**Background**

A naval salvage unit recovers aircraft and equipment from the deep sea floor. It needs a remotely operated vehicle that dives on a cable from its ship, finds and films a wreck, and rigs it for lifting with two manipulators. One vehicle is to be built.

**Goals**

- Work at 6,096 m, in sea water near freezing.
- Move and turn in every direction, and make two knots ahead.
- Each manipulator lifts 68 kg, reaches 1.3 m from its mounting, turns what it holds about any axis and grips objects up to 90 mm across.
- Stay level within 5 degrees while one manipulator lifts 68 kg at full reach ahead.
- Float slightly light, so that hovering doesn't stir up mud, and take 109 kg of extra tools (weight in water).
- Carry a recovery sling load of 1,814 kg through the vehicle to the cable. Vehicle and load together must stand 2 g from the ship's heave.
- Send colour, low-light and still pictures, and sonar.

**Constraints**

- Mass in air up to 3,200 kg.
- With the manipulators stowed, up to 3.5 m long, 1.8 m wide and 2.5 m high, for the hangar and air transport.
- The ship's umbilical is 17.3 mm thick and armoured, with three fibres and 3,000 V three-phase. It gives 33.6 kW of driving power; control, lights and auxiliaries come on top.
- The ship's docking head closes under a 78 mm collar on a 58 mm neck, which must stand clear above the vehicle.
- Every cable above 50 V carries an earth.
- Build cost up to 3 million dollars, bought equipment included.
- The maker builds subsea equipment. It has machining, fabrication, hydraulic and electronic shops, and suppliers for castings, forgings, composites, mouldings, buoyancy materials, printed parts and heat treatment.

---

**1. Loads that size everything**

- Sea pressure at 6,096 m is about 62 MPa.
- The lift is (2,903 + 1,814) kg × 9.81 × 2 = 92.5 kN.
- A 68 kg load pulls with 667 N. It can hang 2.64 m ahead of the vehicle's middle.

**2. Buoyancy: the cheaper foam, trimmed with lead**

Ordinary foams crush at this depth, so the floats are syntactic foam rated for 6,100 m. Suitable grades weigh 560 to 640 kg/m³. About 2,290 L of the 640 grade lifts 2,290 × (1.025 − 0.640) = 882 kg. The 560 grade would lift 183 kg more in the same floats, but it costs more and would need eight more lead weights. The cost limit settles it.

Seven 25 kg lead weights sit low in the base. Each weighs 22.7 kg in water, so taking off five frees 113 kg for tools.

At depth the foam shrinks about 0.7% in length. That is 6.7 mm over the 953 mm under a long tie rod's washer, so the rods lose their preload. Lock nuts keep them, and the floats then hang up against the washers.

**3. Frame: flooded aluminium tube**

Every kilogram of weight in water costs 2.6 L of foam. Swapping 100 kg of aluminium for steel of the same sections adds 191 kg to the frame and 317 kg of foam, which breaks the mass limit. The frame is therefore welded 6061 box tube, 90 × 6 in the base and 60 × 5 above, with flooding holes.

**4. A straight path from sling to cable**

The two sling eyes lie evenly on either side of the lift pin's plumb line. Load lugs, bearers, columns and gussets lead the pull into a 20 mm lift plate between the floats. A spherical bearing lets the clevis swing athwart, and 12 degrees fore and aft.

The 40 mm pin bends with 46.3 kN × 36 mm / 6,280 mm³ = 265 MPa, so it is hardened stainless. The docking collar's underside stands 29 mm above the floats.

**5. One pump for 21 motions**

Electric thrusters would need seven motors and drives that survive the depth, and the arms would still want oil. One oil-filled motor drives one pump instead: 48 cm³ × 1,750 rpm = 84 L/min at 207 bar, or 29 kW.

Seven thrusters and two arms of seven functions make 21 valves. Three identical manifolds take seven each.

**6. Seven equal thrusters**

Two push ahead, two sideways and two vertically. The seventh stands at the bow. Without it, the arm load's 1.76 kN m would tip the vehicle about 11 degrees, on an estimated 308 mm between the centres of buoyancy and mass. At an estimated 1,680 N of thrust it gives 1,680 × cos 18° × 1.07 m = 1.7 kN m. The side pair pushes down against the surplus lift.

Each motor takes 16 cm³ × 1,500 rpm = 24 L/min, so only three thrusters run flat out together. Its 40 N m needs 157 bar, which leaves 50 bar for valves and hoses.

**7. Arms: cylinders where torque is high**

Six axes place and turn the tool; the seventh works the jaw. Cylinders move slew, shoulder and elbow. Torques below include estimated link weights in air.

| Axis | Needs, N m | Has at 207 bar, N m |
|---|---|---|
| Shoulder, arm level | 1,210 | 26.0 kN × 75.5 mm = 1,960 |
| Shoulder, upper arm upright, load held out | 760 | 26.0 kN × 31.5 mm = 820 |
| Elbow, fully open | 760 | 27.7 kN × 33.3 mm = 920 |
| Forearm roll, hand square to it | 266 | 353 peak, 300 continuous |
| Wrist bend | 266 | 9.9 kN × 30 mm = 297, at its own 105 bar limit |

- **Slew.** It turns about a vertical axis, so it carries no lifting torque.
- **Elbow.** It lifts by pulling. The other cylinders' 40 mm bore and 20 mm rod would give only 650 N m there, so it has a 45 mm bore and an 18 mm rod. Its barrel is flattened to fit the upper arm, which leaves 3.5 mm of wall. The estimated 250 MPa is too much for 316, so this barrel is 17-4PH.
- **Pivots.** The elbow cylinder's push loads its bush with 32.9 kN / (20 × 24 mm) = 69 MPa, of 140 allowed.
- **Forearm roll.** A vane actuator 78 mm long would hold only 255 N m continuously, 11 short of the need. This one is 92 mm long: 255 × 92 / 78 = 300 N m. To keep the forearm's length, the unit's two roller bearings stand 14 mm closer. About 600 N m over 17 mm between their load centres is 35 kN, of 75 kN static.
- **Wrist bend.** A plain cylinder linkage can't swing 180 degrees. A rack with 94 mm of stroke turns a 60 mm pinion.
- **Jaw.** Its 65 mm links open the parallel fingers to 99 mm. At 207 bar bare O-rings would be squeezed into the gaps beside them, so its three have back-up rings, as the arm cylinders' gland seals do: two on the piston, which is pressed from both sides, and one in each groove of the gland.

**8. Oil where possible, air only where needed**

Boxes, the pump's motor and valve covers are full of oil that spring compensators hold just above sea pressure, so their walls don't bear the depth. The controller, multiplexer, heading sensor and power supplies need air.

They sit in two bottles of 204 mm outside and 160 mm bore. The hoop stress at the bore is 2 × 62 × 204² / (204² − 160²) = 322 MPa. That leaves 6061, which yields near 276, no margin; 7075-T6 yields near 500 in thin bar and 400 in bar 200 mm thick, so the stock's yield must be certified.

**9. Lines that move with the arms**

Each arm has fourteen pressure hoses and two drains. All but the slew cylinder's two sag to a hoop on the deck and pass each joint outside its axis. Camera-head leads come down the pan axis, so panning hardly changes their length. 230 V has keyed plugs that fit no 24 V socket.

**Making one vehicle**

- **Frame:** sawn tube and laser-cut plate, drilled in jigs and welded. Deck and skid screws need more thread than a 6 mm wall gives, so 24 mm deep bosses are welded in.
- **Floats:** bonded blocks, routed. Tie holes are drilled from both ends.
- **Arm links and manifolds:** milled. With so few of each, casting patterns wouldn't pay. Inside corners have cutter radii.
- **Cylinders and pins:** turned; pins and rods are hardened and ground.
- **Ducts:** two spun bells, lapped and plug welded.
- **Propellers:** sintered nylon, which needs no mould. Blade roots see about 20 MPa.
- **Skids and fenders:** routed polyethylene. Skids and long strips have slots toward their ends, because they shrink more than the frame.
- **Bought:** motors, pumps, cartridge valves, seals, bearings, connectors, swivel, lamps, cameras, sonar, Doppler log and beacon.

**Assembly and service**

1. Weld and proof load the frame; add skids, strips and lead.
2. Fit the fixed instruments, thruster valve pack, boxes and side compensators, then slide in the power unit.
3. Fit the arm valve packs, stern tanks, deck and bow compensators.
4. Hang the thrusters; add filter block, bottles, telemetry box and camera head.
5. Build each arm on the bench and screw it to the deck, then fit its slew cylinder and anchor.
6. Fit the lift point, run the lines, fill and bleed.
7. Lower the floats and tighten the tie rods. Trim in a tank.

The four level thrusters hang on hexagon bolts that a spanner reaches with the floats on.

**Check against the brief**

- **6,096 m:** to be tested, with pressure tests of bottles and foam. The cold oil's losses in the hoses must be worked out near freezing.
- **Every direction:** met by the thruster layout.
- **Two knots:** to be tested. Drag is ½ × 1,025 × 1.03² × 0.9 × 3.2 m² = 1.57 kN without the cable. The stern pair gives 2 × 1,680 × cos 20° = 3.2 kN at rest; the cable's drag is still to be worked out.
- **68 kg:** to be tested. Wrist bend has only about 12% left for friction, and the shoulder 8% with the upper arm upright; both frictions must be worked out. Forearm roll, with the hand square to it, has 300 / 266 = 1.13 as a continuous load: 13% over the need, for friction and the estimated link weights.
- **Reach:** met, 1.47 m against 1.3 m.
- **Turning about any axis:** met within the joints' ranges.
- **Grip:** met, 99 mm against 90 mm.
- **Level within 5 degrees:** to be tested. Hanging 545 mm off the middle, the load also rolls the vehicle 2.4 degrees unless the side pair answers; the arm's own shift of weight must be added to the sum.
- **Slightly light:** to be tested. The estimate is 6 to 16 kg at the surface and 30 to 45 kg on the bottom, where the foam shrinks less than the sea grows denser. A 2% scatter in foam density is 29 kg, so the tank sets the final lead.
- **109 kg of tools:** met, 113 kg.
- **Sling load at 2 g:** to be tested by proof load. Frame welds are estimated below 85 MPa, where welded 6061 yields near 105; the swivel's 100 kN rating leaves only 8% over the 92.5 kN. Crew work near this lift, so the swivel is bought with a certificate that it breaks at no less than five times the 46.3 kN at rest, 232 kN, as is usual for lifting gear.
- **Pictures and sonar:** met, by colour, low-light and still cameras and a scanning sonar.
- **Mass:** met, 2,903 kg of 3,200.
- **Size:** met, 3.13 × 1.56 × 2.19 m within 3.5 × 1.8 × 2.5 m.
- **Driving power:** to be tested. The pump must be at least 87% efficient; if it isn't, its stroke must be cut.
- **Umbilical:** met for 17.3 mm, 3,000 V and three fibres; the buyer must confirm that it bears 92.5 kN.
- **Docking collar:** met, 29 mm clear. On top of the float the tag eye, 1.2 m away, would rise 13 mm above the collar's underside, so it stands in a pocket 45 mm deep and ends just below the float's top.
- **Earthing:** not shown throughout. The connectors have earth poles, but the swivel lists no earth ring and the junction box has no 230 V earth wire in the model yet; both must be added. Insulation to be tested.
- **Cost:** not costed. The 640 foam, equal thrusters, equal manifolds and two arms from the same pieces serve it. All parts and work must be priced against the 3 million dollars before release.

design.py (build123d, millimetres) builds the pieces and their assembly, and ends with product, the parts list, where each made piece names the folder of its shop programs. Part 1 of 6:

FILE: design.py
"""21, a 6,096 m salvage ROV: seven hydraulic thrusters, two seven-function arms and a camera head. X forward, Y to port, Z up."""
import math
from collections import defaultdict, namedtuple
from contextlib import contextmanager
from functools import cache

from build123d import *

# Base frame
LENGTH, WIDTH, DECK = 2440, 1520, 210
RAIL, RAIL_WALL, TUBE, TUBE_WALL = 90, 6, 60, 5
BOX_TUBES = {RAIL: (RAIL_WALL, 8), TUBE: (TUBE_WALL, 6)}  # wall and corner radius
STRIP, STRIP_HEIGHT, STRIP_GAP, LONG_STRIP, CORNER_STRIP = 25, 88, 4, 930, 265
LONG_BOLTS, CORNER_BOLTS, STRIP_RECESS = (-335, 0, 335), (50, 150), (17, 11)
BASE_X, BASE_Y, RAIL_Z = LENGTH / 2 - STRIP, WIDTH / 2 - STRIP, DECK - RAIL / 2
RAIL_Y, END_X, BEAM_HALF = BASE_Y - RAIL / 2, BASE_X - RAIL / 2, BASE_Y - RAIL
MOTOR_BEAM_X, MIDDLE_BEAM_X, OUTER_BEAM_X, STRINGER_Y = 315, 595, 860, 290
SKID_WIDTH, SKID_Y, SKID_SOLE, SKID_BOLTS = 90, 711, 1060, (-960, -480, 0, 480, 960)
SKID_RECESS, SKID_GRIP, SKID_WASHER, SKID_SLIDE, STRIP_SLIDE = 25, 40, 2.5, 9, 3  # the slides: how far the polyethylene may move each way under a screw as it shrinks at depth
INNER_Y, OUTER_Y, BEARER_TOP, BOSS = 250, 500, DECK + TUBE, (25, 24)
DECK_PLATE, DECK_BOLTS = 20, (-600, -380, 380, 600)
POST_X, POST_Y, STERN_POST, POST_WALL, BOW_POST, SOCKET_HEIGHT = 1165, 708, 42, 5, 22, 50

# Upper frame
TOP_Z, STERN_PLATE, STERN_RAIL_X, KNEE_X, ANKLE_X, BOW_COLUMN_X = 1112, 12, -1090, -662, -414, 850
COLUMN_X, TOP_TIE_X, STAND_X, PACK_STAND_X, PACK_STAND_Y = (-125, 135), -370, -875, (-745, -475), -140
SEAM_X, LIFT_PLATE, LIFT_PIN, LIFT_PIN_Z, PAD = 20, 20, 40, 1735, 12
LIFT_BEARING, LIFT_BALL, DOUBLER, DOUBLER_BOLT_R = (68, 25, 40), 60, (116, 10), 47  # GE 40 FW: outside, and the widths of its outer and inner ring
GUSSET, GUSSET_REACH, GUSSET_Z, MAST, MAST_Y, MAST_BACK = 15, 160, (980, 1690), 20, 20, 798
STAY, STAY_FOOT_X, STAY_Z = 50, -660, 740
LIGHT_BAR_HALF, LAMP_Y, FIXED_CAMERA_Y, SONAR_Y = 600, (-540, -410, 410, 540), (-150, 150), 480
TIE_RODS, STERN_TIE, TIE_HOLE, TIE_SEAT, TIE_SEAT_DEPTH = (-260, 280, 690), (-865, 345), 40, 72, 45

# Floats
FLOAT_Y, FLOAT_TOP, STERN_UNDER, FLOAT_EDGE, LIP, SEAM = 752, 2110, 1218, 70, 50, 26
STEP_X, CROWN_X, TRANSOM_TOP, TRANSOM_HALF, CHINE_Z = (-690, -410), -475, 1660, 335, 1345
CHIN_X, CHIN_Z, BROW_Z = 810, 1295, 1540
RECESS_R, RECESS_Y, WELL_R, NOTCH_R, NOTCH_X, NOTCH_FLARE = 250, 590, 285, 225, 1018, 20
HATCH_X, HATCH_R, HATCH_Z, HATCH, HATCH_GAP, HATCH_SCREW_R = -540, 231, 1387, 12, 4, 212
PLUG_X, PLUG_R, PLUG_Z, PLUG = 523, 162, 1377, 60
BEACON, BEACON_REACH, BEACON_SLOT, BEACON_Z, BEACON_BANDS = 60, 56, 108, 1290, (1360, 1560)
BEACON_PLATE, BEACON_PLATE_Z, BEACON_STRAP, BEACON_LIP = (470, 268, 12), 1460, (140, 18, 4), 40
BEACON_SCREWS = [(y, BEACON_PLATE_Z + z) for y in (-185, 185) for z in (-98, 0, 98)]
BRACKET, BRACKET_SCREWS, POST_BOLT_Z, POST_BOLT_OFFSET = 8, ((785, 1167), (792, 1345), (980, 1448), (1138, 1548)), 1150, 12
BRACKET_SLOT = (10.5, 8)  # under the screws' heads
EYE_AT, EYE_POCKET = (1000, -660), (90, 45)  # the pocket's diameter and depth keep the eye below the docking collar

# Thrusters: sizes along the axis run from the outlet's mouth toward the motor
THROAT, BELL_WALL, LAP_GAP, LAP_START, LAP_END, RIVET_ROW, PLUG_WELDS, RIM_ROD = 256, 3, 0.15, 160, 193, 178, 36, 10
INLET_FLARE, OUTLET_FLARE = (135, ((62, 60),)), (60, ((420, 15), (40, 45)))
BAND_AT, THRUSTER_REACH, THRUSTER_FOOT, THRUSTER_PITCH, THRUSTER_EARS, ANODE_ANGLES = 265, 163, 110, 84, -145, (55, 150)
STATOR_END, HUB, POD_START, POD_END, POD_D, POD_TAIL = 196, 96, 345, 550, 150, 132
THRUSTER_BEARINGS, MOTOR_FACE, MOTOR_BOLTS, STATOR_BOLT_R, POD_SCREW_AT = (200, 275), 353, 54.5, 36, 528
PROP_START, PROP_END, PROP_R, PROP_PITCH, BLADES, DRIVE_PIN_AT, LOCK_SCREW_AT = 105, 156, 126, 290, 4, 149, 88
DRIVE_PIN, SADDLE, SADDLE_FROM, SADDLE_ROOT = 8, 40, 50, 8  # the band's saddle: its width, where it starts from the duct's axis, and the radius there
STERN_MOUTH, STERN_TOE = (-1185, 450, 995), 20
SIDE_MOUTH, SIDE_CANT = (SEAM_X, 615, 1465), 15
BOW_LATERAL, STERN_LATERAL = (450, -374, 912), (-520, 374, 930)
BOW_MOUTH, BOW_CANT = (1068, 0, 1500), 18  # its jet leaves by the open bow, ahead of the camera head and the deck

# Arms: sizes from the slew axis at the top of the deck plate
ARM_X, ARM_Y, ARM_Z = 1170, 545, DECK + DECK_PLATE
SHOULDER, UPPER_ARM, ELBOW_OFFSET, WRIST_Z = (140, 215), 430, 190, 120
SLEW_RANGE, SHOULDER_RANGE, ELBOW_RANGE, ROLL_RANGE, WRIST_RANGE, JAW_OPENING = 120, 120, 135, 270, 180, 99
LINK, CHEEK, SIDE, SLOT = 52, 13, 12, 26
ARM_HALF = LINK / 2 + 1 + SIDE
BORE, BARREL, ROD, STROKE, EYE_REACH, EYE, FLOOR, PISTON, GLAND_IN, GLAND_OUT, ROD_OUT = 40, 50, 20, 130, 39, 24, 33, 26, 34, 8, 5
RAM_HEAD, RAM_COLLAR, RAM_PAD, RAM_TAIL, RAM_EYE = 42, 70, 34, 21, 46  # the squared head's length, its blank and its port face; the eye's overhang and width
WRIST_FLOOR, WRIST_SPIGOT, WRIST_DOWEL = 17, 24, 11
PIN, PIN_BUSH, PIN_SEAT = 20, 23, 6
GLAND_THREAD, ELBOW_BORE, ELBOW_BARREL, ELBOW_ROD, ELBOW_GLAND_THREAD = 44, 45, 57, 18, 48  # the elbow lifts by pulling, so it takes a larger bore and a thinner rod
CLOSED = FLOOR + PISTON + STROKE + GLAND_IN + GLAND_OUT + ROD_OUT + EYE_REACH
SLEW_Z, YOKE_LOW, YOKE_HIGH, YOKE_SLOT_X, BASE_TOP = 84, 33, 135, 115, 160
SHOULDER_RAM_ANGLE, ELBOW_RAM_ANGLE = 78, -97
BASE_BOLTS, BASE_DOWELS = [(x, y) for x in (-178, -82) for y in (-36, 36)], (-178, -36)
ANCHOR_BOLTS, ANCHOR_DOWELS, ANCHOR_HEEL, ANCHOR_FOOT = (80, 104, 172), (128, 150), 188, 60
MODULE, PINION_TEETH, RACK_AXIS, RACK_BACK, RACK_OVERRUN, DOWEL_R = 3, 20, 39, 51, 14, 19.5
PINION_R = MODULE * PINION_TEETH / 2
WRIST_STROKE = PINION_R * math.radians(WRIST_RANGE)
UNIT_BACK, UNIT_CAP, UNIT_BEARING, UNIT_MOTOR, MOTOR_GAP, MOTOR_BOLT_R, CAP_BOLT_R = 14, 112, (60, 85), 78, 12, 28, 49
Unit = namedtuple("Unit", "outside motor bearing span spline")  # the housing's diameter; lengths of motor and bearing, the bearings' pitch, the spline's length
ROLL_UNIT, SPIN_UNIT = Unit(UNIT_CAP, 92, 17, 32, 28), Unit(124, 36, 13, 42, 17)
SPLINE, ROLL_DOWEL_R = (6, 23, 28, 6), 20  # ISO 14: keys, minor and major diameter, width
UNIT_BOLTS = [(x, y) for x in (-44, 44) for y in (-17, 17)]
MOTOR_DOWEL, DIAMOND = (8, 24), (13.5, 7.97, 3, 30)  # a motor's two pins; the diamond one's shank length, head diameter, land width and flank angle
ELBOW_BEAM, HEAD, HEAD_BOLTS, GUIDE_Z, KNUCKLE = (20, 60), 30, (0, 56), 52, (68, 84)
HEAD_DOWELS, SHIM = (-29, RACK_AXIS), 1
YOKE_ANODE, UPPER_ARM_ANODE, ELBOW_ANODE, FOREARM_ANODE, PANEL_DEPTH = (72, 112), (9, 252), (112, 40), (-10, 170), 5
JAW_BORE, JAW_ROD, JAW_PISTON, JAW_SPIGOT, JAW_FLANGE, JAW_LINK = 38, 18, 16, 12, 4, 65
JAW_INNER, JAW_OUTER, JAW_HUB, JAW_BLADE = (30, 45), (54, 28), 34, 18.6
JAW_BOLT_R, JAW_BOLT_ANGLES, JAW_DOWEL_ANGLE, JAW_DOWEL_SEAT = 24.5, (-28, 0, 28), 60, 8
JAW_SWING = math.degrees(math.asin(JAW_OPENING / 2 / JAW_LINK))
JAW_STROKE = 2 * JAW_INNER[0] * math.tan(math.radians(JAW_SWING / 2))
SPIN_POSE, UNSTOWED = 30, 90  # the elbow opens so far before shoulder and wrist have their whole range
HOOP_X, HOOP_Y, HOOP_SPAN, HOOP_HEIGHT, HOOP_ROD, HOOP_BEND = 975, -662, 96, 210, 14, 28

# Equipment
PRESSURE, RELIEF = 207, 230  # bar
BAND, BAND_RIM, BAND_PITCH = 20, 9, 34
BOTTLE, BOTTLE_BORE, BOTTLE_X, BOTTLE_Y, BOTTLE_Z = 204, 160, (-350, 150), 600, 938
BOTTLE_LID, BOTTLE_DOME, BOTTLE_SPIGOT, BOTTLE_BOLT_R = 42, 100, 20, 92
BOTTLE_WAIST, LINER, LINED_BOTTLE = 214, 3, 208.6  # between the bands; their rubber liners, and these as squeezed
RESERVOIR, RESERVOIR_BORE, RESERVOIR_HALF, RESERVOIR_AT, RESERVOIR_CAP, RESERVOIR_BAND_Y = 220, 194, 205, (-1092, -70, 580), 22, 110
CAN, CAN_REACH, SMALL_CAN = 150, 100, 108
CAN_LINER, CAN_WAIST = 15, CAN - LINED_BOTTLE + BOTTLE  # the width of the band's rubber liner, and its seat
CAN_FLOOR, CAN_HEIGHT, CUP_HEIGHT, TOWER, TOWER_FOOT, CAN_BAND_AT, DIAPHRAGM = 14, 170, 100, (72, 140), 30, 70, 1.6
SIDE_CAN_Z, BOW_CAN_Z, SMALL_CAN_AT = 425, (290, 660), (-972, -645, 525)
CHARGE_PUMP_X, CHARGE_PUMP_BANDS, CRADLE = -1076, (-20, 170), (100, 30, 8)
FILTER_BLOCK, FILTER_STAND_Y, FILTER_BOLT_X, FILTER_BOLT_Z = (160, 145, 105), -520, 86, -60
BOX, BOX_WALL, BOX_FLOOR, BOX_AT, BOX_BOLTS = (310, 305, 115), 24, 18, (-463, 470, 502), [(x, y) for x in (-100, 100) for y in (-100, 20)]
GASKET, GASKET_GAP, WINDOW, BEZEL = 2, 1.6, 15, 8
WINDOW_HOLE = 9  # under the bezel, so that the acrylic can shrink at depth without bearing on its screws
HOUSE, HOUSE_EAVES, HOUSE_RIDGE, HOUSE_AT = (480, 356, 72), 312, 55, (-1118, 0, 826)
PACK, PACK_COVER, PACK_WALL, VALVES, VALVE_PITCH, VALVE_Y, LIMITER_Y = (440, 150, 90), 94, 14, 7, 54, -12, 24
TANK_GALLERY, PRESSURE_GALLERY, WORK_PORT_Z = (VALVE_Y, 15), (-38, 56), (40, 71.7)
PACK_BOLTS = [(x, 12) for x in (-135, 135)]
ARM_PACK_AT, THRUSTER_PACK_Z = (310, 378, 595), 685
VALVE_BOARD, LAMP_BOARD, CONTROL_BOARD, BOARD, BOARD_INSET = (250, 100), (220, 140), (150, 100), 2, 6
MOTOR, MOTOR_LENGTH, MOTOR_Z, MOTOR_FEET_Y, BELL_HOUSING = 340, 740, 400, 140, 150
LAMP, LAMP_REACH, LOG_Y = 80, 64, 375
CAMERA_AT, PEDESTAL, ROTATOR, ROTATOR_BOLT, CAMERA_SPREAD = (1075, 50), 170, 128, 56, 84
PANEL_Y, PANEL_Z = -590, (245, 285, 325)
DRAIN_BLOCK, DRAIN_PORTS, DRAIN_PITCH = 40, 12, 32
TRIM_WEIGHT, TRIM_ROD_Y = (80, 350, 80), 100
TRIM = {MOTOR_BEAM_X: (2, 1), -OUTER_BEAM_X: (1, 1), -MOTOR_BEAM_X: (1, 1)}  # the beams, with the weights on their aft and fore faces

# Threads
PITCH = {4: 0.7, 5: 0.8, 6: 1, 8: 1.25, 10: 1.5, 12: 1.75, 14: 1.5, 16: 2, 18: 1.5, 20: 1.5, 24: 3}
CLEAR = {4: 4.5, 5: 5.5, 6: 6.6, 8: 9, 10: 11, 12: 13.5, 16: 17.5}
SCREW_HEAD = {4: 7, 5: 8.5, 6: 10, 8: 13, 10: 16, 12: 18}
FACE_SEALS = {1.5: (4, 1.1), 2: (5.4, 1.5)}  # by the O-ring's cord: how much wider than the bore its recess is, and how deep
PILOT, TIGHT, REAMER_LEAD = 5.4, 0.02, 0.7  # for the floats' screws; off the bores that pins and bearings are pressed into; left at a blind hole's floor

# Materials and finishes
FRAME = ("aluminium 6061-T6", "aluminium")
BRIGHT = ("aluminium 6061-T6", "anodised aluminium")
BLACK = ("aluminium 6061-T6", "#26232a anodised aluminium")
GREY = ("aluminium 6061-T6", "#77706e anodised aluminium")
SPUN = ("aluminium 5052-H32", "#8a7b70 anodised aluminium")
SHEET = ("aluminium 5052-H32", "#b0a69a anodised aluminium")
HULL = ("aluminium 7075-T6", "#211c22 anodised aluminium")
STAINLESS = ("stainless steel 316", "stainless steel")
PAINTED_STAINLESS = ("stainless steel 316", "#26232a paint")
PAINTED_STRONG_STEEL = ("stainless steel 17-4PH", "#26232a paint")  # bar in condition H1150, cut as sold
HARD_STEEL = ("stainless steel 420", "stainless steel")  # hardened
BRONZE = ("phosphor bronze", "bronze")
FENDER = ("HDPE", "#1d171a plastic")
CLEAR_SHEET = ("acrylic", "clear")
NITRILE = ("rubber NBR", "black rubber")
FOAM_DENSITY = 640  # kg/m3
FLOAT = (f"syntactic foam, {FOAM_DENSITY} kg/m3, rated 6,100 m", "#ffe21f paint")  # rigid blocks of glass microspheres in epoxy, pressure tested, bonded with epoxy and epoxy painted

UP, DOWN, FORE, AFT, PORT, STARBOARD = (0, 0, 1), (0, 0, -1), (1, 0, 0), (-1, 0, 0), (0, 1, 0), (0, -1, 0)
ON_BASE, UNDER_TOP = (Align.CENTER, Align.CENTER, Align.MIN), (Align.CENTER, Align.CENTER, Align.MAX)
SIDES = (-1, 1)


# ---------------------------------------------------------------- Parts list, sketches and holes

pieces, drawn_threads, drawn_holes = {}, [], []


def listed(entry, density=None):
    """Enters make_<piece> in the parts list, with its threads and its hole table; stock that is ordered by its density gives the piece's mass."""
    def enter(function):
        name = function.__name__[5:].replace("_", " ").capitalize()

        @cache
        def make():
            drawn_threads.clear()
            drawn_holes.clear()
            part, make.holes = function(), list(drawn_holes)
            if drawn_threads:
                make.entry["threads"] = list(drawn_threads)
            if density:
                make.entry["grams"] = round(part.volume * density / 1e6)
            return part

        make.piece = name
        make.entry = dict(entry) if "bought" in entry else {"folder": function.__name__[5:], **entry}
        return make
    return enter


def made(stock, density=None):
    return listed({"material": stock[0], "finish": stock[1]}, density)


def bought(name, finish="stainless steel", grams=None, material=None, **more):
    return listed({key: value for key, value in dict(bought=name, finish=finish, grams=grams, material=material, **more).items() if value})


def polar(radius, angle, centre=(0, 0)):
    return centre[0] + radius * math.cos(math.radians(angle)), centre[1] + radius * math.sin(math.radians(angle))


def circle_of(count, radius, z, first=0):
    return [(*polar(radius, first + 360 * k / count), z) for k in range(count)]


def closed(corners):
    """A face in XY from corners, each a point or the three points of an arc, joined by lines."""
    edges = [Edge.make_three_point_arc(*corner) for corner in corners if len(corner) == 3]
    edges += [Edge.make_line(a[-1], b[0]) for a, b in zip(corners, corners[1:] + corners[:1]) if (a[-1] - b[0]).length > 1e-6]
    face = Face(Wire(edges))
    return face if face.normal_at().Z > 0 else -face


def outline(*points):
    """A polygon of corners (x, y), or (x, y, radius) where they are rounded."""
    corners = []
    for before, here, after in zip(points[-1:] + points[:-1], points, points[1:] + points[:1]):
        corner = Vector(here[:2])
        if len(here) == 2:
            corners.append([corner])
            continue
        back, on = (Vector(before[:2]) - corner).normalized(), (Vector(after[:2]) - corner).normalized()
        half = math.radians(back.get_angle(on)) / 2
        leg, rise = here[2] / math.tan(half), here[2] / math.sin(half) - here[2]
        corners.append([corner + back * leg, corner + (back + on).normalized() * rise, corner + on * leg])
    return closed(corners)


def lobed(*circles):
    """The outline that runs anticlockwise on tangents round circles (x, y, radius); a negative radius is a hollow."""
    headings = [math.degrees(math.atan2(b[1] - a[1], b[0] - a[0]) + math.asin((a[2] - b[2]) / math.dist(a[:2], b[:2]))) for a, b in zip(circles, circles[1:] + circles[:1])]
    corners = []
    for (x, y, radius), come, go in zip(circles, headings[-1:] + headings[:-1], headings):
        sweep = (go - come) % 360 - 360 * (radius < 0)
        corners.append([Vector(polar(radius, come + sweep * k - 90, (x, y))) for k in ((0, 0.5, 1) if radius else (0,))])
    return closed(corners)


def oblong(x0, x1, y0, y1, radius=0):
    return outline(*[(x, y, radius) if radius else (x, y) for x, y in ((x0, y0), (x1, y0), (x1, y1), (x0, y1))])


def half_section(*points, edge=0.5):
    """Half of a turned piece, from (diameter, z) corners; its square outside corners are chamfered, and a third number is a radius."""
    points = [(p[0] / 2, *p[1:]) for p in points]
    turn = math.copysign(1, sum(a[0] * b[1] - b[0] * a[1] for a, b in zip(points, points[1:] + points[:1])))
    corners = []
    for before, here, after in zip(points[-1:] + points[:-1], points, points[1:] + points[:1]):
        corner = Vector(here[:2])
        back, on = Vector(before[:2]) - corner, Vector(after[:2]) - corner
        square = abs(back.dot(on)) < 1e-6 and on.cross(back).Z * turn > 0
        if edge and len(here) == 2 and here[0] and square and min(back.length, on.length) > 2.1 * edge:
            corners += [tuple(corner + leg.normalized() * edge)[:2] for leg in (back, on)]
        else:
            corners.append(here)
    return Plane.XZ * outline(*corners)


def ring_section(inner, outer, z0, z1, edge=0.5):
    return half_section((inner, z0), (outer, z0), (outer, z1), (inner, z1), edge=edge)


def side_view(face, y):
    """A face drawn in (x, z), standing at y; it extrudes toward starboard."""
    return Plane.XZ.offset(-y) * face


def sink(spots, d, depth, way):
    with Locations(*[Plane(spot, z_dir=way) for spot in spots]):
        Cylinder(d / 2, depth, align=ON_BASE, mode=Mode.SUBTRACT)


def drill(spots, d, depth, way=DOWN, **then):
    sink(spots, d, depth, way)
    drawn_holes.extend({"at": tuple(spot), "way": tuple(way), "d": d, "depth": depth, **then} for spot in spots)


def thread(male, d, start, end, pitch=None):
    drawn_threads.append({"male": male, "d": d, "pitch": pitch or PITCH[d], "from": [round(v, 3) for v in start], "to": [round(v, 3) for v in end]})


def tap(spots, d, depth, way=DOWN, blind=True, pitch=None):
    """Tapped holes; a blind one is drilled three pitches deeper."""
    pitch = pitch or PITCH[d]
    drill(spots, d, depth, way, pitch=pitch, blind=blind)
    if blind:
        sink(spots, round(d - pitch, 1), depth + 3 * pitch, way)
    for spot in spots:
        thread(False, d, spot, Vector(spot) + Vector(way) * depth, pitch)


def ream(spots, d, depth, way=DOWN, blind=False):
    """Reamed holes with a lead-in."""
    drill(spots, d, depth, way, reamed=True, blind=blind)
    taper(spots, d + 1, d, 0.5, way)


def blind_ream(spots, d, depth, way=DOWN):
    """The reamer stops short of the drill's flat floor, which lies at this depth."""
    ream(spots, d, depth - REAMER_LEAD, way, blind=True)
    sink(spots, round(d - 0.3, 1), depth, way)


def fine_bore(spots, d, depth, way=DOWN):
    """Fine-bored holes."""
    drill(spots, d, depth, way, reamed=True, lead_in=False)


def face_seal(d, cord, z, into):
    """The corners of an O-ring's recess in the mouth of a bore, from the face inward."""
    wider, deep = FACE_SEALS[cord]
    return [(d + wider, z), (d + wider, z + into * deep), (d, z + into * deep)]


def groove(d, floor, z, width):
    """The corners of a groove about z; a negative width lists them downward."""
    return [(d, z - width / 2), (floor, z - width / 2), (floor, z + width / 2), (d, z + width / 2)]


def counterbore(spots, m, depth, way=DOWN, sunk=None):
    """Clearance holes for cap screws whose heads lie sunk deep."""
    drill(spots, CLEAR[m], depth, way)
    drill(spots, SCREW_HEAD[m] + 1, sunk or m + 1, way)


def taper(spots, wide, narrow, depth, way=DOWN):
    with Locations(*[Plane(spot, z_dir=way) for spot in spots]):
        Cone(wide / 2, narrow / 2, depth, align=ON_BASE, mode=Mode.SUBTRACT)


def keyway(width, to, length, z):
    extrude(Plane.XY.offset(z) * oblong(0, to, -width / 2, width / 2), length, mode=Mode.SUBTRACT)


def at(origin=(0, 0, 0), z=UP, x=None):
    return Plane(origin, x_dir=x or (FORE if abs(Vector(z).normalized().X) < 1e-6 else None), z_dir=z).location


# ---------------------------------------------------------------- Standard parts

@cache
def make_cap_screw(d, length):
    with BuildPart() as part:
        revolve(half_section((0, -length), (d, -length), (d, 0), (SCREW_HEAD[d], 0), (SCREW_HEAD[d], d), (0, d), edge=0))
        with BuildSketch(Plane.XY.offset(d)):
            RegularPolygon(0.4 * d, 6, major_radius=False)
        extrude(amount=-0.55 * d, mode=Mode.SUBTRACT)
    return part.part


@cache
def make_hexagon_bolt(d, length):
    with BuildPart() as part:
        revolve(half_section((0, -length), (d - 1.2, -length), (d, 0.6 - length), (d, 0), (0, 0), edge=0))
        with BuildSketch():
            RegularPolygon(SCREW_HEAD[d] / 2, 6, major_radius=False)
        extrude(amount=0.64 * d)
    return part.part


@cache
def make_button_screw(d, length):
    with BuildPart() as part:
        revolve(half_section((0, -length), (d, -length), (d, 0), (1.75 * d, 0), (1.75 * d, 0.12 * d), (0.7 * d, 0.55 * d), (0, 0.55 * d), edge=0))
    return part.part


@cache
def make_float_screw(d, length):
    with BuildPart() as part:
        revolve(half_section((0, -length), (1.3, -length), (d, 5 - length), (d, 0), (12, 0), (12, 3), (8, 5.2), (0, 5.2), edge=0))
    return part.part


@cache
def make_nut(d):
    flats, height = {12: (18, 10.8), 16: (24, 14.8), 24: (36, 21.5)}[d]
    with BuildPart() as part:
        with BuildSketch():
            RegularPolygon(flats / 2, 6, major_radius=False)
            Circle(d / 2, mode=Mode.SUBTRACT)
        extrude(amount=height)
    return part.part


@cache
def make_lock_nut(d):
    wide, narrow, foot, top = {12: (16.9, 14.4, 10.8, 14.4), 16: (22.6, 19.2, 14.8, 19.6)}[d]
    with BuildPart() as part:
        add(make_nut(d))
        revolve(half_section((d, foot), (wide, foot), (narrow, top), (d, top), edge=0))
    return part.part


@cache
def make_dowel(d, length):
    with BuildPart() as part:
        revolve(ring_section(0, d, 0, length, edge=d / 10))
    return part.part


@cache
def make_hard_dowel(d, length):
    return ring(0, d, length, d / 20)


@cache
def make_washer(d):
    return ring(*{12: (13, 24, 2.5), 24: (25, 44, 4)}[d], 0)


@cache
def make_set_screw(d, length):
    with BuildPart() as part:
        revolve(ring_section(0, d, -length, 0, edge=0.3))
    return part.part


@cache
def make_tie_rod(d, length):
    with BuildPart() as part:
        revolve(ring_section(0, d, -length, 0))
    return part.part


@cache
def make_o_ring(bore, cord):
    with BuildPart() as part:
        Torus((bore + cord) / 2, cord / 2)
    return part.part


def ring(inner, outer, length, edge=0):
    with BuildPart() as part:
        revolve(ring_section(inner, outer, 0, length, edge))
    return part.part


def screw_in(m, reach, flats, hexagon, nose, length, pitch=None, bore=0):
    """A fitting that screws into a port at z = 0: thread, hexagon and nose."""
    with BuildPart() as part:
        revolve(half_section((bore, -reach), (m, -reach), (m, 0), (nose, 0.5), (nose, length), (bore, length), edge=0))
        with BuildSketch():
            RegularPolygon(flats / 2, 6, major_radius=False)
            Circle(m / 2 - 1, mode=Mode.SUBTRACT)
        extrude(amount=hexagon)
        thread(True, m, (0, 0, 0), (0, 0, -reach), pitch)
    return part.part


@bought("hose adapter M10x1 ISO 9974 to 7/16-20 flare, 316", grams=14)
def make_arm_fitting():
    return screw_in(10, 8, 12, 5, 9, 13, pitch=1, bore=4)


@bought("extra long hose adapter M10x1 ISO 9974 to 7/16-20 flare, 316", grams=36)
def make_long_fitting():
    with BuildPart() as part:
        revolve(half_section((4, -8), (10, -8), (10, 0), (13, 0), (13, 26), (9, 31), (9, 39), (4, 39), edge=0.4))
        with BuildSketch(Plane.XY.offset(26)):
            RegularPolygon(7, 6, major_radius=False)
            Circle(2, mode=Mode.SUBTRACT)
        extrude(amount=5)
        thread(True, 10, (0, 0, 0), (0, 0, -8), 1)
    return part.part


@bought("hose adapter M14x1.5 to flare, 316", grams=40)
def make_hose_fitting():
    return screw_in(14, 10, 19, 8, 15, 28, bore=7)


@bought("hose adapter M20x1.5 to 3/4-16 flare, 316", grams=90)
def make_main_fitting():
    return screw_in(20, 12, 24, 10, 21, 36, bore=12)


TEE_RUN, TEE_BRANCH = 58, (0, 32, 28)


@bought("run tee adapter M20x1.5 to two 3/4-16 flares, with lock nut, 316", grams=170)
def make_main_tee():
    with BuildPart() as part:
        add(screw_in(20, 12, 24, 10, 21, TEE_RUN))
        with Locations(at(TEE_BRANCH, STARBOARD)):
            Cylinder(10, TEE_BRANCH[1], align=ON_BASE)
        sink([(0, 0, TEE_RUN)], 12, TEE_RUN + 12, DOWN)
        sink([TEE_BRANCH], 12, TEE_BRANCH[1], STARBOARD)
    return part.part


@bought("blanking plug M20x1.5, 316", grams=55)
def make_port_plug():
    return screw_in(20, 12, 24, 8, 18, 9)


@bought("blanking plug M14x1.5 with seal, 700 bar, 316", grams=25)
def make_small_plug():
    return screw_in(14, 10, 19, 8, 12, 9)


@bought("pressure test coupling M14x1.5 with check valve and cap, 630 bar, 316", grams=48)
def make_test_point():
    return screw_in(14, 10, 19, 8, 17, 22)


@bought("expander plug 4 mm, 450 bar, stainless", grams=0.4)
def make_expander_plug():
    return ring(0, 4.02, 4, 0.2)


@bought("expander plug 7 mm, 450 bar, stainless", grams=2)
def make_gallery_plug():
    return ring(0, 7.02, 7.5, 0.3)


@bought("keyed subsea mains bulkhead connector M14x1.5, two poles and leading earth, 600 V 15 A, with its plug, which fits no 8-way socket", "#26232a plastic", 85)
def make_mains_connector():
    return screw_in(14, 12, 22, 7, 25, 44)


@bought("keyed subsea bulkhead connector M14x1.5, 8 ways, 300 V 10 A a pin, with its plug", "#d8391c plastic", 60)
def make_small_connector():
    return screw_in(14, 12, 19, 7, 20, 44)


@bought("keyed subsea bulkhead connector M20x1.5, three phases and earth, 3.3 kV 16 A, with its plug", grams=220)
def make_power_connector():
    return screw_in(20, 14, 27, 10, 26, 55)


@bought("electro-optical subsea bulkhead connector M20x1.5, three phases and earth 3.3 kV 16 A, three single-mode fibres, with its plug", grams=260)
def make_hybrid_connector():
    return screw_in(20, 14, 27, 10, 26, 55)


@bought("subsea fibre-optic bulkhead connector M20x1.5, three single-mode fibres, with its plug", grams=200)
def make_fibre_connector():
    return screw_in(20, 14, 27, 10, 24, 55)


@bought("subsea fibre-optic penetrator M14x1.5, single-mode, 69 MPa, with its plug", grams=80)
def make_fibre_penetrator():
    return screw_in(14, 12, 19, 7, 20, 44)


@bought("bleed and relief valve M14x1.5, 0.7 bar", grams=45)
def make_bleed_valve():
    return screw_in(14, 10, 19, 9, 12, 36)


@bought("reservoir relief valve M14x1.5, 1 bar, 20 L/min, 316", grams=60)
def make_reservoir_relief_valve():
    return screw_in(14, 10, 19, 9, 17, 30)


@bought("zinc disc anode 75 x 20", "zinc", 560, "zinc")
def make_anode():
    with BuildPart() as part:
        revolve(half_section((9, 0), (75, 0), (75, 20, 8), (15, 20), (15, 11), (9, 11), edge=0))
    return part.part


@bought("zinc button anode 30 x 10", "zinc", 42, "zinc")
def make_arm_anode():
    with BuildPart() as part:
        revolve(half_section((6.6, 0), (30, 0), (30, 10, 3), (11, 10), (11, 4), (6.6, 4), edge=0))
    return part.part


def spacer_post(length):
    with BuildPart() as part:
        with BuildSketch():
            RegularPolygon(3.5, 6, major_radius=False)
        extrude(amount=length)
        revolve(ring_section(0, 4, -6, 0, edge=0))
        thread(True, 4, (0, 0, 0), (0, 0, -6))
        tap([(0, 0, length)], 4, 9, blind=False)
    return part.part


@bought("hexagon spacer M4 x 12, male-female", grams=3)
def make_short_spacer():
    return spacer_post(12)


@bought("hexagon spacer M4 x 66, male-female", grams=20)
def make_long_spacer():
    return spacer_post(66)


def band(d, reach, foot=TUBE, pitch=BAND_PITCH, m=8, ears=180, anodes=(), saddle=False):
    """A slit clamp ring for a round body, with its foot toward +X."""
    outer = d / 2 + BAND_RIM
    with BuildPart() as part:
        with BuildSketch() as plan:
            Circle(outer)
            add(lobed((0, 0, outer), (reach, -foot / 2, 0), (reach, foot / 2, 0)) if saddle else oblong(0, reach, -foot / 2, foot / 2))
            add(oblong(0, outer + 16, -14, 14, 3).rotate(Axis.Z, ears))
            for angle in anodes:
                add(oblong(0, outer + 12, -16, 16, 3).rotate(Axis.Z, angle))
            if saddle:  # the cutter's radius at the roots of ears and anode seats
                lugs = [(Vector(polar(1, angle)), half) for angle, half in ((ears, 14), *[(angle, 16) for angle in anodes])]
                at_root = lambda p: any(0 < p.dot(way) < outer + 8 and abs(p.cross(way).length - half) < 0.01 for way, half in lugs)
                fillet([v for v in plan.vertices() if at_root(Vector(v))], 5.5)
            Circle(d / 2 + 0.05, mode=Mode.SUBTRACT)
            add(oblong(0, outer + 20, -2, 2).rotate(Axis.Z, ears), mode=Mode.SUBTRACT)
        extrude(amount=(SADDLE if saddle else BAND) / 2, both=True)
        for side in SIDES if saddle else ():
            relief = outline((-d, side * BAND / 2), (SADDLE_FROM, side * BAND / 2, SADDLE_ROOT), (SADDLE_FROM, side * SADDLE), (-d, side * SADDLE))
            extrude(side_view(relief, d), 2 * d, dir=STARBOARD, mode=Mode.SUBTRACT)
        tap([(reach, y * pitch / 2, 0) for y in SIDES], m, 18, AFT)
        head = clamp_screw_place(d, ears)
        way = -Plane(head).z_dir
        drill([head.position], CLEAR[6], 13, way)
        tap([head.position + way * 16], 6, 12, way, blind=False)
        for angle in anodes:
            tap([(*polar(outer + 12, angle), 0)], 8, 12, (*polar(-1, angle), 0))
    return part.part


def clamp_screw_place(d, ears=180):
    return Rot(0, 0, ears) * at((d / 2 + BAND_RIM + 8, 14, 0), PORT)


# ---------------------------------------------------------------- Frame: 6061 box tube, free flooding, TIG welded

def box_section(axis, start, size):
    (wall, corner), half = BOX_TUBES[size], size / 2
    return Plane(Vector(axis) * start, x_dir=PORT if axis == FORE else FORE, z_dir=axis) * (oblong(-half, half, -half, half, corner) - oblong(wall - half, half - wall, wall - half, half - wall, corner - wall))


def box_tube(axis, start, end, size=TUBE, flood=DOWN):
    """A length of box tube with a flooding hole near each end."""
    extrude(box_section(axis, start, size), end - start)
    drill([Vector(axis) * s + Vector(flood) * size / 2 for s in (start + 45, end - 45)], 8, 8, -Vector(flood))


def strip_bolts(middles, corner):
    return [m + b for m in middles for b in LONG_BOLTS] + [side * (corner + b) for side in SIDES for b in CORNER_BOLTS]


SIDE_STRIPS, END_STRIPS = (-LONG_STRIP / 2, LONG_STRIP / 2), (0,)


@made(FRAME)
def make_side_rail():
    with BuildPart() as part:
        box_tube(FORE, -BASE_X, BASE_X, RAIL)
        tap([(x, -RAIL / 2, 0) for x in strip_bolts(SIDE_STRIPS, LONG_STRIP)], 10, RAIL_WALL, PORT, blind=False)
        drill([(x, RAIL_Y - SKID_Y, -RAIL / 2) for x in SKID_BOLTS], BOSS[0], RAIL_WALL, UP)
    return part.part


def boss_section():
    d, long = BOSS
    return half_section((0, -long), (d - 0.2, -long), (d - 0.2, -4), (d - 6, 0), (0, 0))


@made(FRAME)
def make_screw_boss():
    """Welded into a tube's wall on its chamfer and dressed flush, it gives a deck or skid screw two diameters of thread"""
    with BuildPart() as part:
        revolve(boss_section())
        tap([(0, 0, 0)], 12, BOSS[1], blind=False)
    return part.part


def base_beam(strips=False, deck=False, motor=False, log=False, trim=False):
    with BuildPart() as part:
        box_tube(PORT, -BEAM_HALF, BEAM_HALF, RAIL)
        if strips:
            tap([(RAIL / 2, y, 0) for y in strip_bolts(END_STRIPS, LONG_STRIP / 2)], 10, RAIL_WALL, AFT, blind=False)
        if deck:
            drill([(0, y, RAIL / 2) for y in DECK_BOLTS], BOSS[0], RAIL_WALL)
        if motor:
            drill([(0, side * MOTOR_FEET_Y, RAIL / 2) for side in SIDES], CLEAR[12], RAIL)
            tap([(-RAIL / 2, side * (BEAM_HALF - 80), 0) for side in SIDES], 8, RAIL_WALL, FORE, blind=False)
        if log:
            drill([(RAIL / 2, LOG_Y + side * BAND_PITCH / 2, 0) for side in SIDES], CLEAR[8], RAIL, AFT)
        if trim:
            drill([(RAIL / 2, side * TRIM_ROD_Y, 0) for side in SIDES], CLEAR[12], RAIL, AFT)
    return part.part


@made(FRAME)
def make_stern_beam():
    return base_beam(strips=True)


@made(FRAME)
def make_bow_beam():
    return base_beam(strips=True, deck=True)


@made(FRAME)
def make_cross_beam():
    return base_beam()


@made(FRAME)
def make_aft_beam():
    return base_beam(trim=True)


@made(FRAME)
def make_deck_beam():
    return base_beam(deck=True)


@made(FRAME)
def make_aft_motor_beam():
    return base_beam(motor=True, log=True, trim=True)


@made(FRAME)
def make_fore_motor_beam():
    return base_beam(motor=True, trim=True)


@made(FRAME)
def make_stringer():
    with BuildPart() as part:
        box_tube(FORE, 0, END_X - OUTER_BEAM_X - RAIL, RAIL)
    return part.part


@made(FRAME)
def make_bearer():
    with BuildPart() as part:
        box_tube(FORE, RAIL / 2 - OUTER_BEAM_X - 25, MOTOR_BEAM_X + RAIL / 2, flood=UP)
    return part.part


def upright(foot, top, across_y=(), across_x=(), m=8):
    """A column or stand, at its height in the vehicle, with through holes at the heights given."""
    with BuildPart() as part:
        box_tube(UP, foot, top, flood=FORE)
        if across_y:
            drill([(x, TUBE / 2, z) for x, z in across_y], CLEAR[m], TUBE, STARBOARD)
        if across_x:
            drill([(TUBE / 2, y, z) for y, z in across_x], CLEAR[m], TUBE, AFT)
    return part.part


def upright_pair(z):
    return [(0, z + side * BAND_PITCH / 2) for side in SIDES]


def level_pair(z):
    return [(side * BAND_PITCH / 2, z) for side in SIDES]


@made(FRAME)
def make_aft_column():
    return upright(BEARER_TOP, TOP_Z - TUBE, upright_pair(BOTTLE_Z))


@made(FRAME)
def make_fore_column():
    return upright(BEARER_TOP, TOP_Z - TUBE, upright_pair(BOTTLE_Z) + level_pair(SIDE_CAN_Z + CAN_BAND_AT))


@made(FRAME)
def make_bow_column():
    return upright(DECK, TOP_Z - TUBE, across_x=[spot for z in BOW_CAN_Z for spot in level_pair(z + CAN_BAND_AT)])


@made(FRAME)
def make_reservoir_stand():
    return upright(DECK, RESERVOIR_AT[2] + 45, across_x=upright_pair(RESERVOIR_AT[2]))


@made(FRAME)
def make_stern_column():
    """Props the stern rails under the float, and is the reservoir's second stand"""
    return upright(DECK, STERN_RAIL_TOP - TUBE, across_x=upright_pair(RESERVOIR_AT[2]))


@made(FRAME)
def make_filter_stand():
    return upright(DECK, SMALL_CAN_AT[2], [(SMALL_CAN_AT[0] + FILTER_BOLT_X - STAND_X, z) for _, z in upright_pair(SMALL_CAN_AT[2] + FILTER_BOLT_Z)])


@made(FRAME)
def make_thruster_pack_stand():
    return upright(BEARER_TOP, THRUSTER_PACK_Z + 60, [(0, THRUSTER_PACK_Z + PACK_BOLTS[0][1])], m=10)


@made(FRAME)
def make_stand_foot():
    """Sets the thruster pack so far inboard that its cover lifts clear of the board before it meets the junction box"""
    with BuildPart() as part:
        extrude(box_section(PORT, TUBE / 2 - INNER_Y, TUBE), PACK_STAND_Y + INNER_Y + 8)
    return part.part


@made(FRAME)
def make_arm_pack_stand():
    return upright(DECK, ARM_PACK_AT[2] + 150, [(0, ARM_PACK_AT[2] + x) for x, _ in PACK_BOLTS], m=10)


BRACE_Z = (470, 800)
BRACE_RUN = COLUMN_X[1] - COLUMN_X[0] - TUBE
BRACE_ANGLE = math.degrees(math.atan2(BRACE_Z[1] - BRACE_Z[0], BRACE_RUN))


def mitred(length, start, end):
    """Box tube along X; each end is cut through the axis, its top leaning forward by the angle given."""
    with BuildPart() as part:
        extrude(box_section(FORE, -TUBE, TUBE), length + 2 * TUBE)
        for x, lean, keep in ((0, start, Keep.TOP), (length, end, Keep.BOTTOM)):
            split(bisect_by=Plane((x, 0, 0), z_dir=(math.cos(math.radians(lean)), 0, -math.sin(math.radians(lean)))), keep=keep)
        drill([(length / 2, 0, -TUBE / 2)], 8, 8, UP)
    return part.part


STERN_RAIL_TOP = STERN_UNDER - STERN_PLATE
RISER_ANGLE = math.degrees(math.atan2(STERN_RAIL_TOP - TOP_Z, ANKLE_X - KNEE_X))
MITRE_SHIFT = TUBE / 2 * math.tan(math.radians(RISER_ANGLE / 2))
TOP_RAIL_X = ANKLE_X - MITRE_SHIFT
BRACE = (math.hypot(BRACE_RUN, BRACE_Z[1] - BRACE_Z[0]), BRACE_ANGLE, BRACE_ANGLE)
STERN_RAIL = (KNEE_X - MITRE_SHIFT - STERN_RAIL_X, 0, RISER_ANGLE / 2)
RISER = (math.hypot(STERN_RAIL_TOP - TOP_Z, ANKLE_X - KNEE_X), -RISER_ANGLE / 2, -RISER_ANGLE / 2)
TOP_RAIL = (BOW_COLUMN_X + TUBE / 2 - TOP_RAIL_X, RISER_ANGLE / 2, 0)


@made(FRAME)
def make_brace():
    return mitred(*BRACE)


@made(FRAME)
def make_stern_rail():
    return mitred(*STERN_RAIL)

@made(FRAME)
def make_riser():
    return mitred(*RISER)


@made(FRAME)
def make_top_rail():
    with BuildPart() as part:
        add(mitred(*TOP_RAIL))
        drill([(x - TOP_RAIL_X, 0, TUBE / 2) for x in TIE_RODS], CLEAR[16], TUBE)
    return part.part


@made(FRAME)
def make_top_tie():
    with BuildPart() as part:
        box_tube(PORT, TUBE / 2 - INNER_Y, INNER_Y - TUBE / 2)
    return part.part


@made(FRAME)
def make_light_bar():
    with BuildPart() as part:
        box_tube(PORT, -LIGHT_BAR_HALF, LIGHT_BAR_HALF, flood=AFT)
        drill([(0, y + side * BAND_PITCH / 2, TUBE / 2) for y in LAMP_Y + FIXED_CAMERA_Y for side in SIDES], CLEAR[8], TUBE)
        drill([(TUBE / 2, SONAR_Y + side * BAND_PITCH / 2, 0) for side in SIDES], CLEAR[8], TUBE, AFT)
    return part.part


@made(FRAME)
def make_mast():
    """Two of these stand on the light bar and carry the bow thruster's pad; X is the vehicle's, Y the height"""
    pad = foot_place(bow_thruster_place(), PAD)
    low, high = [tuple((pad * Pos(x, 0, 0)).position)[::2] for x in (30, -30)]
    aft, top = BOW_COLUMN_X - TUBE / 2, TOP_Z + TUBE
    with BuildPart() as part:
        extrude(outline((MAST_BACK, TOP_Z + 8), (aft, TOP_Z + 8), (aft, top), (aft + TUBE - 8, top), low, high, (MAST_BACK, high[1])), MAST)
    return part.part


def stern_thruster_place(side):
    x, y, z = STERN_MOUTH
    return at((x, side * y, z), (*polar(1, side * STERN_TOE), 0), UP)


def side_thruster_place(side):
    x, y, z = SIDE_MOUTH
    lean, rise = polar(1, 90 - SIDE_CANT)
    return at((x, side * y, z), (0, -side * lean, rise), (0, -side * rise, -lean))


def foot_place(thruster, beyond=0):
    """The face that a thruster's band is bolted to, or one so far beyond it; Z points away from the thruster, Y along the two screws."""
    return thruster * at((THRUSTER_REACH + beyond, 0, BAND_AT), FORE, DOWN)


def foot_spots(place):
    return [(place * Pos(0, side * THRUSTER_PITCH / 2, 0)).position for side in SIDES]


STERN_HANGER = STERN_RAIL_TOP - STERN_MOUTH[2] - THRUSTER_REACH
HOUSE_HANGER = STERN_RAIL_TOP - HOUSE_AT[2] - HOUSE[1]
HOUSE_HANGER_X, HOUSE_HANGER_PITCH = HOUSE_AT[0] - HOUSE[2] / 2, 70


@made(FRAME)
def make_stern_plate():
    corner, waist = 31, 640
    with BuildPart() as part:
        with BuildSketch():
            add(lobed((-POST_X, -POST_Y, corner), (-850, -waist + 50, 40), (-850, waist - 50, 40), (-POST_X, POST_Y, corner)))
            for side in SIDES:
                add(oblong(-1110, -1010, *sorted((side * 330, side * 590)), 30), mode=Mode.SUBTRACT)
            add(oblong(-1090, -880, -180, 180, 40), mode=Mode.SUBTRACT)
        extrude(amount=STERN_PLATE)
        drill([(p.X, p.Y, STERN_PLATE) for side in SIDES for p in foot_spots(foot_place(stern_thruster_place(side)))], 26, STERN_PLATE)  # for a socket spanner
        drill([(HOUSE_HANGER_X, side * HOUSE_HANGER_PITCH / 2, STERN_PLATE) for side in SIDES], CLEAR[10], STERN_PLATE)
        drill([(STERN_TIE[0], side * STERN_TIE[1], STERN_PLATE) for side in SIDES], CLEAR[16], STERN_PLATE)
        drill([(-POST_X, side * POST_Y, STERN_PLATE) for side in SIDES], 12, STERN_PLATE)
    return part.part


@made(FRAME)
def make_thruster_hanger():
    """An inverted T under the stern plate: a spanner reaches its two bolts with the floats on"""
    half, stem = THRUSTER_PITCH / 2 + 15, 20
    right = [(half, 0), (half, PAD), (stem, PAD, 8.5), (stem, STERN_HANGER)]
    with BuildPart() as part:
        extrude(Plane.YZ * outline(*right, *[(-p[0], *p[1:]) for p in reversed(right)]), 20, both=True)
        drill([(0, side * THRUSTER_PITCH / 2, 0) for side in SIDES], CLEAR[10], PAD, UP)
    return part.part


@made(BRIGHT)
def make_box_hanger():
    half = HOUSE_HANGER_PITCH / 2
    with BuildPart() as part:
        extrude(oblong(-20, 20, -half - 15, half + 15, 8), HOUSE_HANGER)
        drill([(0, side * half, HOUSE_HANGER) for side in SIDES], CLEAR[10], HOUSE_HANGER)
    return part.part


@made(FRAME)
def make_lateral_plate():
    half = INNER_Y - TUBE / 2
    with BuildPart() as part:
        extrude(oblong(-60, 60, -half, half), PAD)
        drill([(side * THRUSTER_PITCH / 2, BOW_LATERAL[1] + BAND_AT, PAD) for side in SIDES], CLEAR[10], PAD)
    return part.part


@made(FRAME)
def make_thruster_pad():
    with BuildPart() as part:
        extrude(oblong(-30, 30, -60, 60, 8), PAD)
        drill([(0, side * THRUSTER_PITCH / 2, PAD) for side in SIDES], CLEAR[10], PAD)
    return part.part


@made(FRAME)
def make_lift_plate():
    """Stands across the vehicle between the floats; its X is the vehicle's Y, its Y the height."""
    pad = foot_place(side_thruster_place(1), PAD)
    low, high = [tuple((pad * Pos(x, 0, 0)).position)[1:] for x in (30, -30)]
    inner, outer = INNER_Y - TUBE / 2, INNER_Y + TUBE / 2 + 20
    right = [(120, TOP_Z - TUBE, 30), (170, GUSSET_Z[0], 15), (inner, GUSSET_Z[0]), (inner, TOP_Z), (outer, TOP_Z), (outer, low[1] - 90, 40), low, high, (110, high[1], 30), (64, LIFT_PIN_Z + 75, 55)]
    with BuildPart() as part:
        with BuildSketch():
            add(outline(*right, *[(-p[0], *p[1:]) for p in reversed(right)]))
            add(outline((-170, 1200, 45), (170, 1200, 45), (0, 1580, 45)), mode=Mode.SUBTRACT)
        extrude(amount=LIFT_PLATE)
        fine_bore([(0, LIFT_PIN_Z, LIFT_PLATE)], LIFT_BEARING[0], LIFT_PLATE)
        tap([(x, LIFT_PIN_Z + y, z) for x, y, z in circle_of(4, DOUBLER_BOLT_R, LIFT_PLATE, 45)], 6, LIFT_PLATE, blind=False)
    return part.part


@made(FRAME)
def make_lift_gusset():
    """Four of these lap the top rails and the columns: they lead the lift plate's pull past the rails, and stay it fore and aft. X points away from the plate, Y up"""
    foot, top = GUSSET_Z
    with BuildPart() as part:
        extrude(outline((0, foot), (GUSSET_REACH, foot, 10), (GUSSET_REACH, TOP_Z, 60), (25, top), (0, top)), GUSSET)
    return part.part


@made(FRAME)
def make_stay():
    """Laps both lift columns and hangs the bearer and the bow column from them. With the stern column, the stays keep every weld of the frame
    under 85 MPa when vehicle and sling load are lifted at 2 g. X is the vehicle's, Y the height"""
    with BuildPart() as part:
        with BuildSketch():
            with BuildLine():
                Polyline((STAY_FOOT_X, DECK + TUBE / 2), *[(x, STAY_Z) for x in COLUMN_X], (BOW_COLUMN_X, DECK + 40))
                offset(amount=STAY / 2)
            make_face()
        extrude(amount=GUSSET)
    return part.part


@made(FRAME)
def make_load_lug():
    """Laps a bearer from one motor beam to the other; its eye takes the 1,814 kg recovery sling plumb under the lift pin. X is the vehicle's, Y the height"""
    half, top, under = MOTOR_BEAM_X - RAIL / 2, BEARER_TOP - 8, DECK - RAIL + 8
    with BuildPart() as part:
        extrude(oblong(-half, half, under, top), GUSSET)
        drill([(SEAM_X, RAIL_Z + 10, GUSSET)], 32, GUSSET)
    return part.part


@made(FRAME)
def make_box_bracket():
    foot = DECK + 12 - BOX_AT[2]
    with BuildPart() as part:
        with BuildSketch():
            add(oblong(-125, 125, foot, 45, 12))
            add(oblong(-65, 65, foot + 85, -15, 25), mode=Mode.SUBTRACT)
        extrude(amount=10)
        drill([(x, y, 10) for x, y in BOX_BOLTS], CLEAR[8], 10)
    return part.part


@made(FRAME)
def make_fill_panel():
    with BuildPart() as part:
        extrude(oblong(-45, 45, RAIL_Z + 15, PANEL_Z[-1] + 30, 8), 10)
        tap([(x, z, 10) for x in (-20, 20) for z in PANEL_Z], 14, 10, blind=False)
    return part.part


DRAIN_Y = [(k - (DRAIN_PORTS - 1) / 2) * DRAIN_PITCH for k in range(DRAIN_PORTS)]
DRAIN_HALF, DRAIN_RELIEF = DRAIN_Y[-1] + DRAIN_PITCH, (DRAIN_BLOCK / 2, 0, 0)


@made(FRAME)
def make_drain_block():
    """Gathers the case drains of thrusters, pump and arms for the reservoir, which holds them 0.4 bar above the sea"""
    half = DRAIN_BLOCK / 2
    with BuildPart() as part:
        Box(DRAIN_BLOCK, 2 * DRAIN_HALF, DRAIN_BLOCK)
        for side in SIDES:
            tap([(0, side * DRAIN_HALF, 0)], 20, 15, (0, -side, 0))
            drill([(0, side * DRAIN_HALF, 0)], 16, DRAIN_HALF, (0, -side, 0))
        tap([(0, y, half) for y in DRAIN_Y], 14, half - 0.5)
        tap([DRAIN_RELIEF], 14, half - 0.5, AFT)
    return part.part


@bought("quick-release oil fill coupling M14x1.5 with dust cap", "#b9b43a plastic", 60)
def make_fill_coupling():
    return screw_in(14, 22, 19, 8, 22, 48, bore=5)


@bought("lead trim weight 25 kg, 350 x 80 x 80, PVC coated", "#55585c plastic", 25000, "lead")
def make_trim_weight():
    """Seven trim the vehicle level and about 6 kg light in sea water; five come off for the 109 kg payload"""
    with BuildPart() as part:
        Box(*TRIM_WEIGHT)
        fillet(part.edges().filter_by(Axis.X), 6)
        drill([(TRIM_WEIGHT[0] / 2, side * TRIM_ROD_Y, 0) for side in SIDES], 14, TRIM_WEIGHT[0], AFT)
    return part.part


@made(FRAME)
def make_pump_cradle():
    wide, high, wall = CRADLE
    half = STRINGER_Y + 30
    with BuildPart() as part:
        extrude(side_view(outline((0, 0), (wide, 0), (wide, wall), (wall, wall), (wall, high), (0, high)), half), 2 * half)
        drill([(wide / 2 + side * BAND_PITCH / 2, y, wall) for y in CHARGE_PUMP_BANDS for side in SIDES], CLEAR[8], wall)
    return part.part


@made(FRAME)
def make_post_socket():
    with BuildPart() as part:
        revolve(half_section((20, 0), (58, 0), (58, 6), (52, 12), (52, SOCKET_HEIGHT), (STERN_POST + 0.3, SOCKET_HEIGHT), (STERN_POST + 0.3, 10), (20, 10)))
    return part.part


@made(FRAME)
def make_stern_post():
    with BuildPart() as part:
        revolve(ring_section(STERN_POST - 2 * POST_WALL, STERN_POST, 0, STERN_RAIL_TOP - DECK - 20, edge=0))
    return part.part


@made(BRIGHT)
def make_bow_post():
    """The bracket's bolt lies in its ring groove at whatever angle the foot's thread seats"""
    bolt, neck = POST_BOLT_Z - ARM_Z, 2 * (POST_BOLT_OFFSET - 5.1)
    with BuildPart() as part:
        revolve(half_section((0, -16), (16, -16), (16, -4), (13, -4), (13, 0), (BOW_POST, 0), *groove(BOW_POST, neck, bolt, 10.2), (BOW_POST, bolt + 25), (0, bolt + 25), edge=0.3))
        thread(True, 16, (0, 0, -4), (0, 0, -16))
    return part.part


def anchor_place(side):
    """The slew cylinder's anchor, inboard of an arm; its X points away from that arm."""
    return at((ARM_X, side * (ARM_Y - SLEW_LINKAGE[1]), ARM_Z), UP, (0, -side, 0))


@made(BRIGHT)
def make_deck_plate():
    aft, notch = OUTER_BEAM_X - 40, BOW_COLUMN_X + TUBE / 2 + 12
    with BuildPart() as part:
        with BuildSketch():
            add(oblong(aft, BASE_X, 4 - BASE_Y, BASE_Y - 4, 12))
            add(oblong(aft - 20, notch, -INNER_Y - 45, INNER_Y + 45, 12), mode=Mode.SUBTRACT)
            for side in SIDES:
                add(oblong(930, 1090, *sorted((side * 150, side * 430)), 30), mode=Mode.SUBTRACT)
        extrude(amount=DECK_PLATE)
        counterbore([(x, y, DECK_PLATE) for x in (OUTER_BEAM_X, END_X) for y in DECK_BOLTS], 12, DECK_PLATE)
        tap([(ARM_X + x, side * ARM_Y + y, DECK_PLATE) for side in SIDES for x, y in BASE_BOLTS], 12, DECK_PLATE, blind=False)
        under_anchors = lambda xs: [(*tuple((anchor_place(side) * Pos(x, 0, 0)).position)[:2], DECK_PLATE) for side in SIDES for x in xs]
        tap(under_anchors(ANCHOR_BOLTS), 12, DECK_PLATE, blind=False)
        ream(under_anchors(ANCHOR_DOWELS), 16, DECK_PLATE)
        ream([(ARM_X + x, side * ARM_Y, DECK_PLATE) for side in SIDES for x in BASE_DOWELS], 16 - TIGHT, DECK_PLATE)
        tap([(POST_X, side * POST_Y, DECK_PLATE) for side in SIDES], 16, DECK_PLATE, blind=False)
        drill([(CAMERA_AT[0], CAMERA_AT[1] + side * 40, DECK_PLATE) for side in SIDES], CLEAR[8], DECK_PLATE)
        ream([(ARM_X + SLEW_STOP[0], side * (ARM_Y - SLEW_STOP[1]), DECK_PLATE) for side in SIDES], 16, DECK_PLATE)
        ream([(HOOP_X, y * HOOP_Y + side * HOOP_SPAN / 2, DECK_PLATE) for side in SIDES for y in SIDES], HOOP_ROD - 2 * TIGHT, DECK_PLATE)
    return part.part


@made(STAINLESS)
def make_hose_hoop():
    half = HOOP_SPAN / 2
    with BuildPart() as part:
        with BuildLine(Plane.YZ) as path:
            FilletPolyline((-half, -DECK_PLATE), (-half, HOOP_HEIGHT), (half, HOOP_HEIGHT), (half, -DECK_PLATE), radius=HOOP_BEND)
        with BuildSketch(Plane((0, -half, -DECK_PLATE))):
            Circle(HOOP_ROD / 2)
        sweep(path=path.line)
    return part.part


def fender_holes(bolts, slide, z, d, depth, way):
    """A round hole in the middle and slots toward the ends; their screws are set with locking compound."""
    drill([(0, 0, z)], d, depth, way)
    for x in bolts:
        if x:
            extrude(Plane.XY.offset(z) * lobed((x - slide, 0, d / 2), (x + slide, 0, d / 2)), depth, dir=way, mode=Mode.SUBTRACT)


@made(FENDER)
def make_skid():
    high = DECK - RAIL
    with BuildPart() as part:
        extrude(side_view(outline((-SKID_SOLE, 0), (SKID_SOLE, 0), (BASE_X, high), (-BASE_X, high)), SKID_WIDTH / 2), SKID_WIDTH)
        for d, depth in ((CLEAR[12], high), (SKID_RECESS, high - SKID_GRIP + SKID_WASHER)):
            fender_holes(SKID_BOLTS, SKID_SLIDE, 0, d, depth, UP)
    return part.part


@made(FENDER)
def make_long_strip():
    half = (LONG_STRIP - STRIP_GAP) / 2
    with BuildPart() as part:
        extrude(oblong(-half, half, -STRIP_HEIGHT / 2, STRIP_HEIGHT / 2, 3), STRIP)
        for d, depth in ((CLEAR[10], STRIP), STRIP_RECESS):
            fender_holes(LONG_BOLTS, STRIP_SLIDE, STRIP, d, depth, DOWN)
    return part.part


@made(FENDER)
def make_corner_strip():
    half, nose = STRIP_HEIGHT / 2, 12
    with BuildPart() as part:
        extrude(outline((STRIP_GAP / 2, -half, 3), (CORNER_STRIP - nose, -half), (CORNER_STRIP, nose - half), (CORNER_STRIP, half - nose), (CORNER_STRIP - nose, half), (STRIP_GAP / 2, half, 3)), STRIP)
        counterbore([(x, 0, STRIP) for x in CORNER_BOLTS], 10, STRIP)
    return part.part


# ---------------------------------------------------------------- Lift point

CLEVIS, CLEVIS_SLOT = (116, 96, 50, 130), (68, 100)  # across the plate, along it, below the pin, above it; the slot's width and depth above the pin
SPLIT_PIN_AT = 29  # from the lift pin's shoulder
SWIVEL, SWIVEL_BOLTS, SWIVEL_SOCKET = 170, [(x, y) for x in (-32, 32) for y in (-36, 36)], ((-52, 0, 60), (-0.6, 0, -0.8))
FLANGE, FLANGE_THICK, FLANGE_BOLT_R, ARMOUR_CONE = 124, 18, 49, (40, 18, 92)  # the cone: its two diameters and its length
